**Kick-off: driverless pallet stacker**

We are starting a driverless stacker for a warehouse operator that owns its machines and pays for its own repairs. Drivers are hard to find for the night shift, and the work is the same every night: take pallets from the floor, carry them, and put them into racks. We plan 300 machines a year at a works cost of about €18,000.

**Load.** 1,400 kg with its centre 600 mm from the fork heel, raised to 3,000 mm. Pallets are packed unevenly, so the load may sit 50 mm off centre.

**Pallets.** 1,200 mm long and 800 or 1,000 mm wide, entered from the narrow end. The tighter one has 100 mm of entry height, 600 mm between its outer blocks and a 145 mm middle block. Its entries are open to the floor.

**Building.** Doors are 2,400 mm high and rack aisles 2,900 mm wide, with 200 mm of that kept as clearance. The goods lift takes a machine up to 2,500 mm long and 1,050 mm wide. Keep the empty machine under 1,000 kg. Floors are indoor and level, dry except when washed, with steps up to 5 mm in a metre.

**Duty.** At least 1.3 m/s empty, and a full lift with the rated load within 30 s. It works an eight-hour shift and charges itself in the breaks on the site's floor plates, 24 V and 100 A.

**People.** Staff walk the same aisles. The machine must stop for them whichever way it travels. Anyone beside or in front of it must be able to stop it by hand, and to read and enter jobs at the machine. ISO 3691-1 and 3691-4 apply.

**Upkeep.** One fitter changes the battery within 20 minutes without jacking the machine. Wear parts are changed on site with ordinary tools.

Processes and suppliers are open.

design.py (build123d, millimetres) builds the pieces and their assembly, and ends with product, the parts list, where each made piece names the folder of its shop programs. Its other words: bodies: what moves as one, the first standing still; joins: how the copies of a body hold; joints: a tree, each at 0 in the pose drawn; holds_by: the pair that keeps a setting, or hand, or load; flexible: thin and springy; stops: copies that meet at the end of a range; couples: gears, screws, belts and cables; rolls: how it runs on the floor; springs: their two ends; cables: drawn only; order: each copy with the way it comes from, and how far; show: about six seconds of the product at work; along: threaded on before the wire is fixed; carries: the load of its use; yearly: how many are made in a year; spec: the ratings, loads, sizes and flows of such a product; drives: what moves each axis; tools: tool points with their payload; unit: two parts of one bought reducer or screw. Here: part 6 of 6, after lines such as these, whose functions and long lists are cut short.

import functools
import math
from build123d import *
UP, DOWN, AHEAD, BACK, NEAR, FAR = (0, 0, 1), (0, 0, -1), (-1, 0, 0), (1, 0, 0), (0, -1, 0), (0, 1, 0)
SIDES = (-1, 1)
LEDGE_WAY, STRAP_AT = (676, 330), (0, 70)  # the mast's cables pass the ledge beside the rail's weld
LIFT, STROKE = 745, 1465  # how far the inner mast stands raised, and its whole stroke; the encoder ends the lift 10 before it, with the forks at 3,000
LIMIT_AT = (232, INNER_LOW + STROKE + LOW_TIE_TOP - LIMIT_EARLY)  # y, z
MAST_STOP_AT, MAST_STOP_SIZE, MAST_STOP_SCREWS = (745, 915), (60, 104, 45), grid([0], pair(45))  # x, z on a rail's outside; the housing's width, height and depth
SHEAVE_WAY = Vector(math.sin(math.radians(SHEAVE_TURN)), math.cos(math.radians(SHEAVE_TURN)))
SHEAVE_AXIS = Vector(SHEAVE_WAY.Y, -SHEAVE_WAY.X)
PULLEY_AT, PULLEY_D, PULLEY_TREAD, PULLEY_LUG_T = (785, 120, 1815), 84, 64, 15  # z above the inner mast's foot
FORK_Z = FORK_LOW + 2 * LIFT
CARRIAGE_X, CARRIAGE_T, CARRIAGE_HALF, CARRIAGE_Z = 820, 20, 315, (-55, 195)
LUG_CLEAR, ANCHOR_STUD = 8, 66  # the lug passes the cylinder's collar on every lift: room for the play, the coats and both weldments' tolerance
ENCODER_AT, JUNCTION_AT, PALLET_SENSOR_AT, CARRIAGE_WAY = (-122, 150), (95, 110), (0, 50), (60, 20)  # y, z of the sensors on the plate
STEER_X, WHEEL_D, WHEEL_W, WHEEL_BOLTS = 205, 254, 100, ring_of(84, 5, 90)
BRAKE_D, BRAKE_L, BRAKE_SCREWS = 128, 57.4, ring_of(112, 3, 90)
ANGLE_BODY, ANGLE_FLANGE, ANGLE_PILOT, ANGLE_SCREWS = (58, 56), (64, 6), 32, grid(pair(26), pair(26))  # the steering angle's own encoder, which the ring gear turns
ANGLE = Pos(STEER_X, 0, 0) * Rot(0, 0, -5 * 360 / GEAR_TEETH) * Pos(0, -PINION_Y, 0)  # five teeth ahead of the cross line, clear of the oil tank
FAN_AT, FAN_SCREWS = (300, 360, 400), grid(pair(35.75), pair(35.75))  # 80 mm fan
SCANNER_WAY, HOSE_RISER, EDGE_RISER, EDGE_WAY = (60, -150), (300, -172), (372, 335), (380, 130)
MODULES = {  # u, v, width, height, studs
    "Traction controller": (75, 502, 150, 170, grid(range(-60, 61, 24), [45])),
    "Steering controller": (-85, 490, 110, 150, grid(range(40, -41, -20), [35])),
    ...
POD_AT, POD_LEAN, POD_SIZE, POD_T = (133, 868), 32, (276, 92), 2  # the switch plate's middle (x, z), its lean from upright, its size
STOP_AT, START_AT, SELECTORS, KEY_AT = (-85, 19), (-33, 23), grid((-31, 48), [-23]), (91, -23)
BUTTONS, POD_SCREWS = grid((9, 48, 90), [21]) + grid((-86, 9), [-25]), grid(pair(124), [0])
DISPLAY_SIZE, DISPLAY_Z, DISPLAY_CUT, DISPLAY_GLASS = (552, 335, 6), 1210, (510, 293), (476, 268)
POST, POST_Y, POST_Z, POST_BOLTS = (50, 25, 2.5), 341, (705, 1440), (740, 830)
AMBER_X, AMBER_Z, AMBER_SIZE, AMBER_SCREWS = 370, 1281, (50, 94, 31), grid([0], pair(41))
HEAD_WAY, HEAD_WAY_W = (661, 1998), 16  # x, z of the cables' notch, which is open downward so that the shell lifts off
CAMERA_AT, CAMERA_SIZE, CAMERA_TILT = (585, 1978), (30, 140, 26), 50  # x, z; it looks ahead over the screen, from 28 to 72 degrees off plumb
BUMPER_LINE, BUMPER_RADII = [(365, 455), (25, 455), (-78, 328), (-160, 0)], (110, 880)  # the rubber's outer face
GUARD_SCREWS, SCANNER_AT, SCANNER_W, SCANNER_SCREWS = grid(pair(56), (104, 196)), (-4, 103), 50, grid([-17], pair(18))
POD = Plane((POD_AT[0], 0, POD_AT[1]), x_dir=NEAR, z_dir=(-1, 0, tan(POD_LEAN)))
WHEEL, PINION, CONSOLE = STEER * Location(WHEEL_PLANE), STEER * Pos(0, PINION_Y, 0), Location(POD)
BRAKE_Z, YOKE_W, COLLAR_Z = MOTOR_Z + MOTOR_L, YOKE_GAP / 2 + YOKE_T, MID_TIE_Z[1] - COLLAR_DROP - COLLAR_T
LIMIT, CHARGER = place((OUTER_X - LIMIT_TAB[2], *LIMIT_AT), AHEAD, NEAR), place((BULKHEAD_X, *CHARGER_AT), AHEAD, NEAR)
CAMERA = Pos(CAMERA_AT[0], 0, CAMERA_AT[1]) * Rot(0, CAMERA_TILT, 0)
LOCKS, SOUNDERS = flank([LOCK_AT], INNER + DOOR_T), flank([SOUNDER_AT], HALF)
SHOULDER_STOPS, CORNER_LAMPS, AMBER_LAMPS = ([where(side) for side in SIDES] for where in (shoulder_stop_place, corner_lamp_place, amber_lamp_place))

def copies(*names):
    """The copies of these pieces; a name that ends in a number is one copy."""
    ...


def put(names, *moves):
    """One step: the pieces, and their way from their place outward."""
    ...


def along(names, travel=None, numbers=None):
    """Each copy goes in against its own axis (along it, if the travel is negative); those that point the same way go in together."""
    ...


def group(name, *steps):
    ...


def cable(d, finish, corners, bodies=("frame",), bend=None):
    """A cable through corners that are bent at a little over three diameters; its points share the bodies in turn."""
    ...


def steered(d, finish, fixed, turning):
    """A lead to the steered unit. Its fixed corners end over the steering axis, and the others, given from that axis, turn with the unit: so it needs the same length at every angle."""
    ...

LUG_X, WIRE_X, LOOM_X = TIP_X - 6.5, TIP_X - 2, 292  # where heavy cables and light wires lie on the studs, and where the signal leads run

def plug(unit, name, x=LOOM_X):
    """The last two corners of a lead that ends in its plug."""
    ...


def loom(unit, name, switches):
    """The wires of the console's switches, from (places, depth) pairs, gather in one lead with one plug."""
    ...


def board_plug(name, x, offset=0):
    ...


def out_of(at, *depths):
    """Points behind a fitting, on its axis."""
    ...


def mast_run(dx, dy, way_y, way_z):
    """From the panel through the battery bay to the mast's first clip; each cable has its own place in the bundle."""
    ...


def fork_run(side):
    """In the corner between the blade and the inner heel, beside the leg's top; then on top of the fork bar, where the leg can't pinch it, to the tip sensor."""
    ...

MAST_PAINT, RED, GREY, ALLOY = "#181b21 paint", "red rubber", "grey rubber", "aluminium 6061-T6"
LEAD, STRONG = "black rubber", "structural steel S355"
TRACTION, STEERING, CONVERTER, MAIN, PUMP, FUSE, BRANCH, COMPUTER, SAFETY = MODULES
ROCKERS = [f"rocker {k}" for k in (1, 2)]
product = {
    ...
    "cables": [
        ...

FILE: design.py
        steered(4, GREY, [*plug(SAFETY, "brake", 276)[::-1], (262, 110, 749), (STEER_X, 0, 749)], [(-50, 30, 749), (-30, 75, 725), (0, 48, 708), (0, 48, BRAKE_Z + BRAKE_L)]),
        steered(5, GREY, [*plug(SAFETY, "speed", 280)[::-1], (266, 110, 738), (STEER_X, 4, 738)], [(-45, 16, 738), (-20, 8, BRAKE_Z + BRAKE_L + 28)]),
        cable(4, GREY, [*plug(SAFETY, "angle", 284)[::-1], (284, 205, 445), (302, 100, 445), (302, -80, 445), *[tuple((ANGLE * Pos(x, 0, 445)).position) for x in (60, ANGLE_BODY[0] / 2)]]),
        cable(4, GREY, [*plug(SAFETY, "scanner", 260)[::-1], (260, -150, 790), (120, -150, 700), (*SCANNER_WAY, 400), (*SCANNER_WAY, 200), (30, -100, 120), (16, -SCANNER_W / 2, 120)]),
        cable(4, GREY, [*plug(SAFETY, "edge")[::-1], (LOOM_X, 305, 700), (*EDGE_RISER, 480), (*EDGE_RISER, EDGE_WAY[1]), (EDGE_WAY[0], 370, EDGE_WAY[1]), (EDGE_WAY[0], 418, EDGE_WAY[1]),
                        (387, 418, 72), (387, 445, 72), (BUMPER_LINE[0][0], 445, 72)]),
        *loom(SAFETY, "console", [([STOP_AT, START_AT], 45)]),
        *[cable(3, GREY, [*out_of(at, 30, 48), (250, side * 340, 780), (244, side * 290, 780), *plug(SAFETY, name, 244)]) for side, at, name in zip(SIDES, SHOULDER_STOPS, ("near stop", "far stop"))],
        # Console, lamps, sounders, fan and display
        *loom(COMPUTER, "console", [(SELECTORS, 45), (BUTTONS, 32)]),
        cable(3, GREY, [*out_of(CONSOLE * Pos(*KEY_AT, POD_T), 45, 59), (240, -KEY_AT[0], 835), (256, 240, 800), *plug(CONVERTER, "key", 280)]),
        cable(3, LEAD, [(FAN_AT[0], 347, FAN_AT[2] + 40), (FAN_AT[0], 347, 560), *board_plug("J3", FAN_AT[0])]),
        *[cable(3, LEAD, [*out_of(at, 30, 50), (236, side * 345, 786), (236, 168, 786), *board_plug("J6", 290, 2 * side)]) for side, at in zip(SIDES, SOUNDERS)],
        *[cable(3, LEAD, [*out_of(at, 0, 50), (220, side * 290, 786), (220, 232, 786), *board_plug("J4", 290, 2 * side)]) for side, at in zip(SIDES, CORNER_LAMPS)],
        *[cable(3, LEAD, [*out_of(at, 0, 20), (AMBER_X, side * POST_Y, 680), (228, side * 320, 680), (228, side * 290, 786), (228, 200, 786), *board_plug("J5", 290, 2 * side)]) for side, at in zip(SIDES, AMBER_LAMPS)],
        cable(5, GREY, [(AMBER_X - 2, DISPLAY_CUT[0] / 2 - 1, AMBER_Z), (AMBER_X - 2, POST_Y - 1, AMBER_Z), (AMBER_X - 14, POST_Y - 1, 670), (272, 300, 670), (272, 100, 770), *plug(COMPUTER, "display", 272)]),
        # Up the mast
        cable(6, LEAD, [*plug(COMPUTER, "lidar", 284)[::-1], *mast_run(-6, -2, 94, 855), (680.5, 296, 1800), (668, 280, 1880), (668, 280, 2025), (HEAD_WAY[0] - 3, 215, HEAD_WAY[1]), (HEAD_WAY[0] - 3, 150, HEAD_WAY[1]), (570, 95, 2085), (570, 50, 2085)]),
        cable(5, LEAD, [*plug(COMPUTER, "camera", 284)[::-1], *mast_run(1, -2, 102, 848), (687.5, 296, 1800), (675, 280, 1880), (675, 280, 2025), (HEAD_WAY[0] + 3, 215, HEAD_WAY[1]), (HEAD_WAY[0] + 3, 120, HEAD_WAY[1]), (600, 110, 2010), (600, 50, 2010), out_of(CAMERA * Pos(0, 50, 0), -CAMERA_SIZE[2] / 2)[0]]),
        cable(7, LEAD, [*plug(COMPUTER, "carriage", 284)[::-1], *mast_run(-3, 6, 94, 845), (683.5, 304, 1704), (686, 250, 1704), (709, 180, 1704), (709, PULLEY_AT[1] + 19, 1704)]),
        cable(5, LEAD, [*plug(SAFETY, "carriage", 284)[::-1], *mast_run(7, -1, 98, 836), (693.5, 297, 1718), (693.5, 245, 1718), (709, 180, 1718), (709, PULLEY_AT[1] + 19, 1718)]),
        cable(4, LEAD, [*plug(SAFETY, "limit", 284)[::-1], *mast_run(4, 5, 106, 839), (690.5, 303, 1420), (630, LIMIT_AT[0], 1490), *out_of(LIMIT, -64, -40)]),
        # To the far rail's stop button, and on over the ledge to the near rail's
        cable(4, LEAD, [*plug(SAFETY, "mast", 284)[::-1], *mast_run(-2, -10, 90, 834)[:-2], (LEDGE_WAY[0] - 2, LEDGE_WAY[1] - 10, 930), (MAST_STOP_AT[0] - MAST_STOP_SIZE[0] / 2, LEDGE_WAY[1] - 10, 930)]),
        cable(4, LEAD, [(MAST_STOP_AT[0] - MAST_STOP_SIZE[0] / 2, 311, 885), (655, 311, 885), (655, -311, 885), (MAST_STOP_AT[0] - MAST_STOP_SIZE[0] / 2, -311, 885)]),
        # On the carriage; the drag chain's leads leave it in a loop, which is long enough for the take-up's travel
        cable(4, LEAD, [(x, PULLEY_AT[1], FORK_Z + z) for x, z in ((CARRIAGE_X, 217), (795, 217), (795, 250), (765, 250), (765, 180), (802, 180), (802, 146))], ("take-up", "carriage")),
        *[cable(4, LEAD, [(x, y, FORK_Z + z) for x, y, z in corners], ("carriage",)) for corners in (
            [(810, 50, 82), (810, -70, 82), (810, -70, 150), (810, -92, 150)],
            [(800, 60, 74), (800, *CARRIAGE_WAY), (860, *CARRIAGE_WAY), (860, 35, 35)],
            [(800, 125, 74), (800, 125, 50), (800, 135, 20), *fork_run(1)],
            [(812, 80, 74), (812, 80, 45), (800, -135, 45), *fork_run(-1)])],
    ],
    "order": sum([
        # The welded frame
        put("Skirt"), put("Drive plate", UP, 600), put("Bulkhead", UP, 850), put("Castor shelf", DOWN, 170), put("Fan bracket", UP, 620), put("Battery floor", UP, 730), put("Rear wall", UP, 720),
        put("Ledge", UP, 60), put("Door bar", UP, 60), put("Lid rail", UP, 20), put("Stop lug", UP, 40), along("Bumper nut", 15),
        group("legs", put("Leg bar"), put("Leg top", (110, 0, 0), (0, 0, 30)), put("Leg sole", DOWN, 30), put("Leg nose", BACK, 30)), put("@legs", DOWN, 160), put("Foot plate", DOWN, 40),
        *[group(f"outer rail {k}", put(rail), put(f"Mast web-{k}", AHEAD, 20)) + put(f"@outer rail {k}", (60, 0, 0), (0, 0, 910)) for k, rail in enumerate(("Near outer rail", "Far outer rail"), 1)],
        put("Middle tie", AHEAD, 30), put("Cylinder collar", BACK, 110), put("Top tie", AHEAD, 30),
        put("Mast cheek-1", NEAR, 30), put("Mast cheek-2", FAR, 30), put(["Far roller pad", "Near roller pad"], BACK, 80), put("Sensor tab", AHEAD, 20), put("Head lug", UP, 20),
        # Wheels, and what lies low in the body
        *[group(name, put(f"Rocker plate-{a}"), put(f"Rocker bush-{a}", NEAR, 15), put([f"Roller axle-{a}", f"Roller axle-{b}"], FAR, 20), put([f"Load roller-{a}", f"Load roller-{b}"], FAR, 90),
                put(f"Rocker plate-{b}", FAR, 20), put(f"Rocker bush-{b}", FAR, 15), along("Axle screw", numbers=range(2 * a - 1, 2 * a + 3))) + put(f"@{name}", DOWN, 90) for name, (a, b) in zip(ROCKERS, ((1, 2), (3, 4)))],
        along("Roller pin", 130), along("Pin set screw", 35),
        put(["Castor shim-3", "Castor shim-4"], DOWN, 200), put(["Castor shim-1", "Castor shim-2"], DOWN, 200), put(["Castor plate", "Castor fork", "Castor wheel"], DOWN, 200), along("Castor screw", 190),
        put("Charging contacts", DOWN, 110), along("Charging screw"), put("Battery glide", UP, 20), along("Glide screw"),
        group("guard", put("Scanner guard"), along("Guard insert", 12), put("Scanner", BACK, 60), along("Scanner screw", 25)), put("@guard", AHEAD, 40), along("Guard screw"),
        put("Fan", UP, 540), along("Fan screw"), along("Sounder", 40), along("Sounder nut", -30), put("Antistatic strap", BACK, 20), along("Strap screw"),
        *[along(f"{name} grommet", 25) for name in ("Wall", "Ledge", "Hose", "Charge", "Collar", "Plate", "Shelf", "Skirt", "Tie")], along("Wire screw"),
        # Drive and steering
        put("Steering plate washer", UP, 10), group("steering plate", put("Steering plate"), along("Bridge dowel", 20)), put("@steering plate", UP, 630), along("Steering plate screw"),
        put(["Slewing outer ring", "Slewing inner ring"], UP, 630), along("Bearing screw"),
        group("wheel drive", put(["Gearbox housing", "Gearbox input", "Gearbox layshaft", "Gearbox output"]), put(["Wheel centre", "Tyre"], NEAR, 140), along("Wheel bolt")), put("@wheel drive", DOWN, 360),
        put("Ring gear", UP, 600), along("Gear screw"), put("Stop sector", UP, 560), along("Sector screw"),
        group("steering drive", put(["Steering motor", "Steering shaft"]), put("Pinion key", BACK, 50), put("Steering bridge", DOWN, 70), along("Gearmotor screw"), put("Pinion", DOWN, 90), along("Pinion set screw"),
              put("Pinion washer", DOWN, 10), along("Pinion screw")),
        put("@steering drive", UP, 630), along("Bridge screw"),
        group("angle sensor", put("Angle bracket"), put(["Angle encoder", "Angle pinion"], Plane(ANGLE).y_dir, 80), along("Angle encoder screw")), put("@angle sensor", Plane(ANGLE).y_dir * -40, (0, 0, 630)), along("Angle bracket screw"),
        # Mast and forks
        put(["Cylinder barrel", "Piston rod"], UP, 1960), along("Foot set screw"), put("Burst valve", (-80, 0, 0), (0, 0, -90)),
        group("yoke", put("Rod socket"), put("Yoke plate-1", -SHEAVE_AXIS, 20), put("Yoke plate-2", SHEAVE_AXIS, 20), put("Yoke block", UP, 40),
              group("sheave", put("Sheave"), put(["Sheave outer ring", "Sheave inner ring"], SHEAVE_AXIS, 40), put("Sheave washer-1", -SHEAVE_AXIS, 10), put("Sheave washer-2", SHEAVE_AXIS, 10)),
              put("@sheave", SHEAVE_WAY, 120), put("Sheave pin", SHEAVE_AXIS, 70), put("Sheave circlip", -SHEAVE_AXIS, 10), along("Yoke set screw")),
        *[group(f"anchor {k}", put(f"Chain anchor-{k}"), put(f"Anchor nut-{2 * k - 1}", DOWN, ANCHOR_STUD + 20)) for k in (1, 2)],
        group("carriage", put("Carriage plate"), put(["Far roller arm", "Near roller arm"], AHEAD, 20), put("Anchor lug", AHEAD, 20), put("Carriage end", BACK, 20), put("Fork bar", BACK, 20), put("Fork blade", UP, 240), put("Fork cheek", DOWN, 40),
              along("Carriage grommet", 25), along("Roller shim", 10, (5, 6, 7, 8)), along(["Mast roller hub", "Mast roller ring"], 120, (5, 6, 7, 8)), along("Arm roller screw"), put("@anchor 2", UP, ANCHOR_STUD + 15), put("Anchor nut-4", DOWN, 30),
              put(["Height encoder", "Junction box"], AHEAD, 100), put("Pallet sensor", BACK, 50), along("Carriage unit screw"), put(["Fork tip sensor", "Fork tip contact"], DOWN, 40), along("Fork tip screw"),
              put("Drag chain end", UP, 20), put("Take-up spring", UP, 30), along("Take-up pin", 115)),
        group("pulley", put("Pulley lug"), put("Pulley", NEAR, 20), put("Pulley bolt", NEAR, 70)),
        group("inner mast", put("Head beam"), put(["Far inner rail", "Near inner rail"], DOWN, 60), put("Guide strip-1", NEAR, 20), put("Guide strip-2", FAR, 20),
              put("@pulley", DOWN, 60), along("Pulley lug screw"), put("@yoke", DOWN, 60), along("Yoke screw"), put("@carriage", DOWN, 1200),
              along("Roller shim", 10, (3, 4)), along(["Mast roller hub", "Mast roller ring"], 40, (3, 4)), along("Foot roller screw")),
        put("@inner mast", UP, 1720), along("Rod set screw"),
        *[group(f"top roller {k}", put([f"Mast roller hub-{k}", f"Mast roller ring-{k}"]), along("Roller shim", -10, [k])) + put(f"@top roller {k}", UP, 100) for k in (1, 2)], along("Top roller screw"),
        put("Lower tie", (0, 0, 200), (-100, 0, 0)), along("Lower tie screw", 100),
        put("@anchor 1", UP, ANCHOR_STUD + 15), put("Anchor nut-2", (0, 0, -200), (150, 0, 0)), put("Limit sensor", AHEAD, 20), put("Sensor nut", AHEAD, 45),
        put("Drag chain plate", AHEAD, 20), along("Drag plate screw"), put("Drag chain spacer", UP, 40), put("Drag chain start", UP, 40), along("Drag start screw"), put(copies("Cable clip")[:3], AHEAD, 20), along("Cable clip screw", numbers=(1, 2, 3)),
        along(["Mast stop", "Mast stop head"], 40), along("Mast stop screw"),
        # Pump, electrics and traction motor
        group("pump", put(["Pump manifold", "Pump motor", "Oil tank"]), along("Pump motor screw"), along("Tank screw")), put("@pump", UP, 620), along("Pump screw"),
        group("panel", put("Electrical panel"), put(list(MODULES), AHEAD, 20), along("Unit screw"), along("Board post", 12), put("Lamp board", AHEAD, 20), along("Board screw")),
        put("@panel", UP, 530), along("Panel screw"), along("Power grommet", 15), put("Signal plug", (-40, 0, 0), (0, 0, 520)),
        put("Clip post", AHEAD, 15), put("Cable clip-4", AHEAD, 20), along("Cable clip screw", numbers=[4]),
        put(["Traction motor", "Traction rotor"], UP, 640), along("Motor screw"), put(["Brake body", "Brake disc"], UP, 340), along("Brake screw"), put("Motor encoder", UP, 280), along("Encoder screw"),
        # Screen, deck and covers
        put("Deck bearer", AHEAD, 200), along("Bearer screw"),
        group("console", put("Console deck"), put("Switch plate", POD.z_dir, 30), along("Switch plate screw"), along("Switch plate nut", -12),
              put(["Console stop", "Console stop head", "Start button", "Start button cap", "Key switch", "Selector", "Small button"], POD.z_dir, 60), along("Switch nut", -45), along("Button nut", -35)),
        group("shoulders", put(["Near shoulder", "Far shoulder"]), along("Shoulder insert", 12)), put("@shoulders", UP, 100), along("Shoulder screw"),
        along(["Shoulder stop", "Shoulder stop head"], 40), along("Shoulder stop nut", -30),
        group("screen frame", put("Screen plate"), put("Screen post", BACK, 20), along("Rivet nut", 15), along("Post grommet", 10)), put("@screen frame", UP, 230), along("Post screw", 60),
        put("@console", AHEAD, 330), along("Deck screw"),
        group("screen shell", put("Screen shell"), along("Amber lamp", 20), along("Amber lamp screw", 45), along("Amber lamp nut", -10)), put("@screen shell", AHEAD, 80),
        put(["Display", "Display glass"], AHEAD, 60), along("Display screw"), put("Screen back", BACK, 30), along("Screen back screw"),
        *[group(f"stay {k}", put(f"Cover stay-{k}"), along("Stay nut", 10, (2 * k - 1, 2 * k))) for k in (1, 2)],
        group("cover", put("Front cover"), put("@stay 1", FAR, 40), put("@stay 2", NEAR, 40), along("Corner lamp", 20), along("Corner lamp screw", 25), along("Corner lamp nut", -10)), put("@cover", AHEAD, 420), along("Stay screw"),
        # Sensor head and bumper
        group("lidar", put("Lidar bracket"), along("Head nut", 10), put(["Lidar", "Lidar window", "Lidar cap"], UP, 20), along("Lidar screw")), put("@lidar", UP, 20), along("Lidar bracket screw"),
        put("Head floor", AHEAD, 20), along("Head floor screw"),
        group("camera", put("Depth camera"), put("Camera bracket-1", NEAR, 20), put("Camera bracket-2", FAR, 20), along("Camera screw")), put("@camera", (0, 0, 30), (-140, 0, 0)), along("Camera bracket screw"),
        put("Head shell", UP, 240), along("Head screw"), along("Head side screw"),
        group("bumper", put("Bumper plate"), put("Bumper rim", UP, 30), put("Bumper tab", UP, 20), put("Safety edge", UP, 40), put("Edge clip", UP, 10), along("Edge clip screw")),
        put("@bumper", AHEAD, 400), put("Bumper washer", UP, 30), along("Bumper screw"),
        # Battery, doors and lid
        put("Battery", NEAR, 760), along("Battery screw"), put(["Battery socket", "Battery plug"], (40, 0, 0), (0, 0, 150)), along("Plug screw"),
        *[group(f"door {k}", put(f"Door-{k}"), put(f"Door hook-{k}", (0, -side, 0), 20)) + put(f"@door {k}", (0, 0, 20), (0, side * 40, 0)) for k, side in enumerate(SIDES, 1)],
        along(["Door lock", "Lock face"], 20), along("Lock nut", -30), put("Lock cam-1", FAR, 20), put("Lock cam-2", NEAR, 20), along("Cam screw"), put("Battery lid", UP, 50), along("Lid screw"), put(["Keyboard", "Mouse"], UP, 30),
    ], []),
    "show": [
        {"move": {"lift": -LIFT}, "seconds": 1.2},
        {"move": {"traction": 400}, "seconds": 1.2},
        {"move": {"lift": STROKE - LIFT}, "seconds": 1.6},
        {"move": {"traction": 0}, "seconds": 1},
        {"move": {"steer": 90, "lift": 0}, "light": True, "seconds": 0.8},
        {"move": {"steer": 0}, "seconds": 0.6},
    ],
    "spec": {"size": [2240, 910, 2730], "grams": 850000, "volts": 24, "watts": 5800, "run_hours": 8},
}
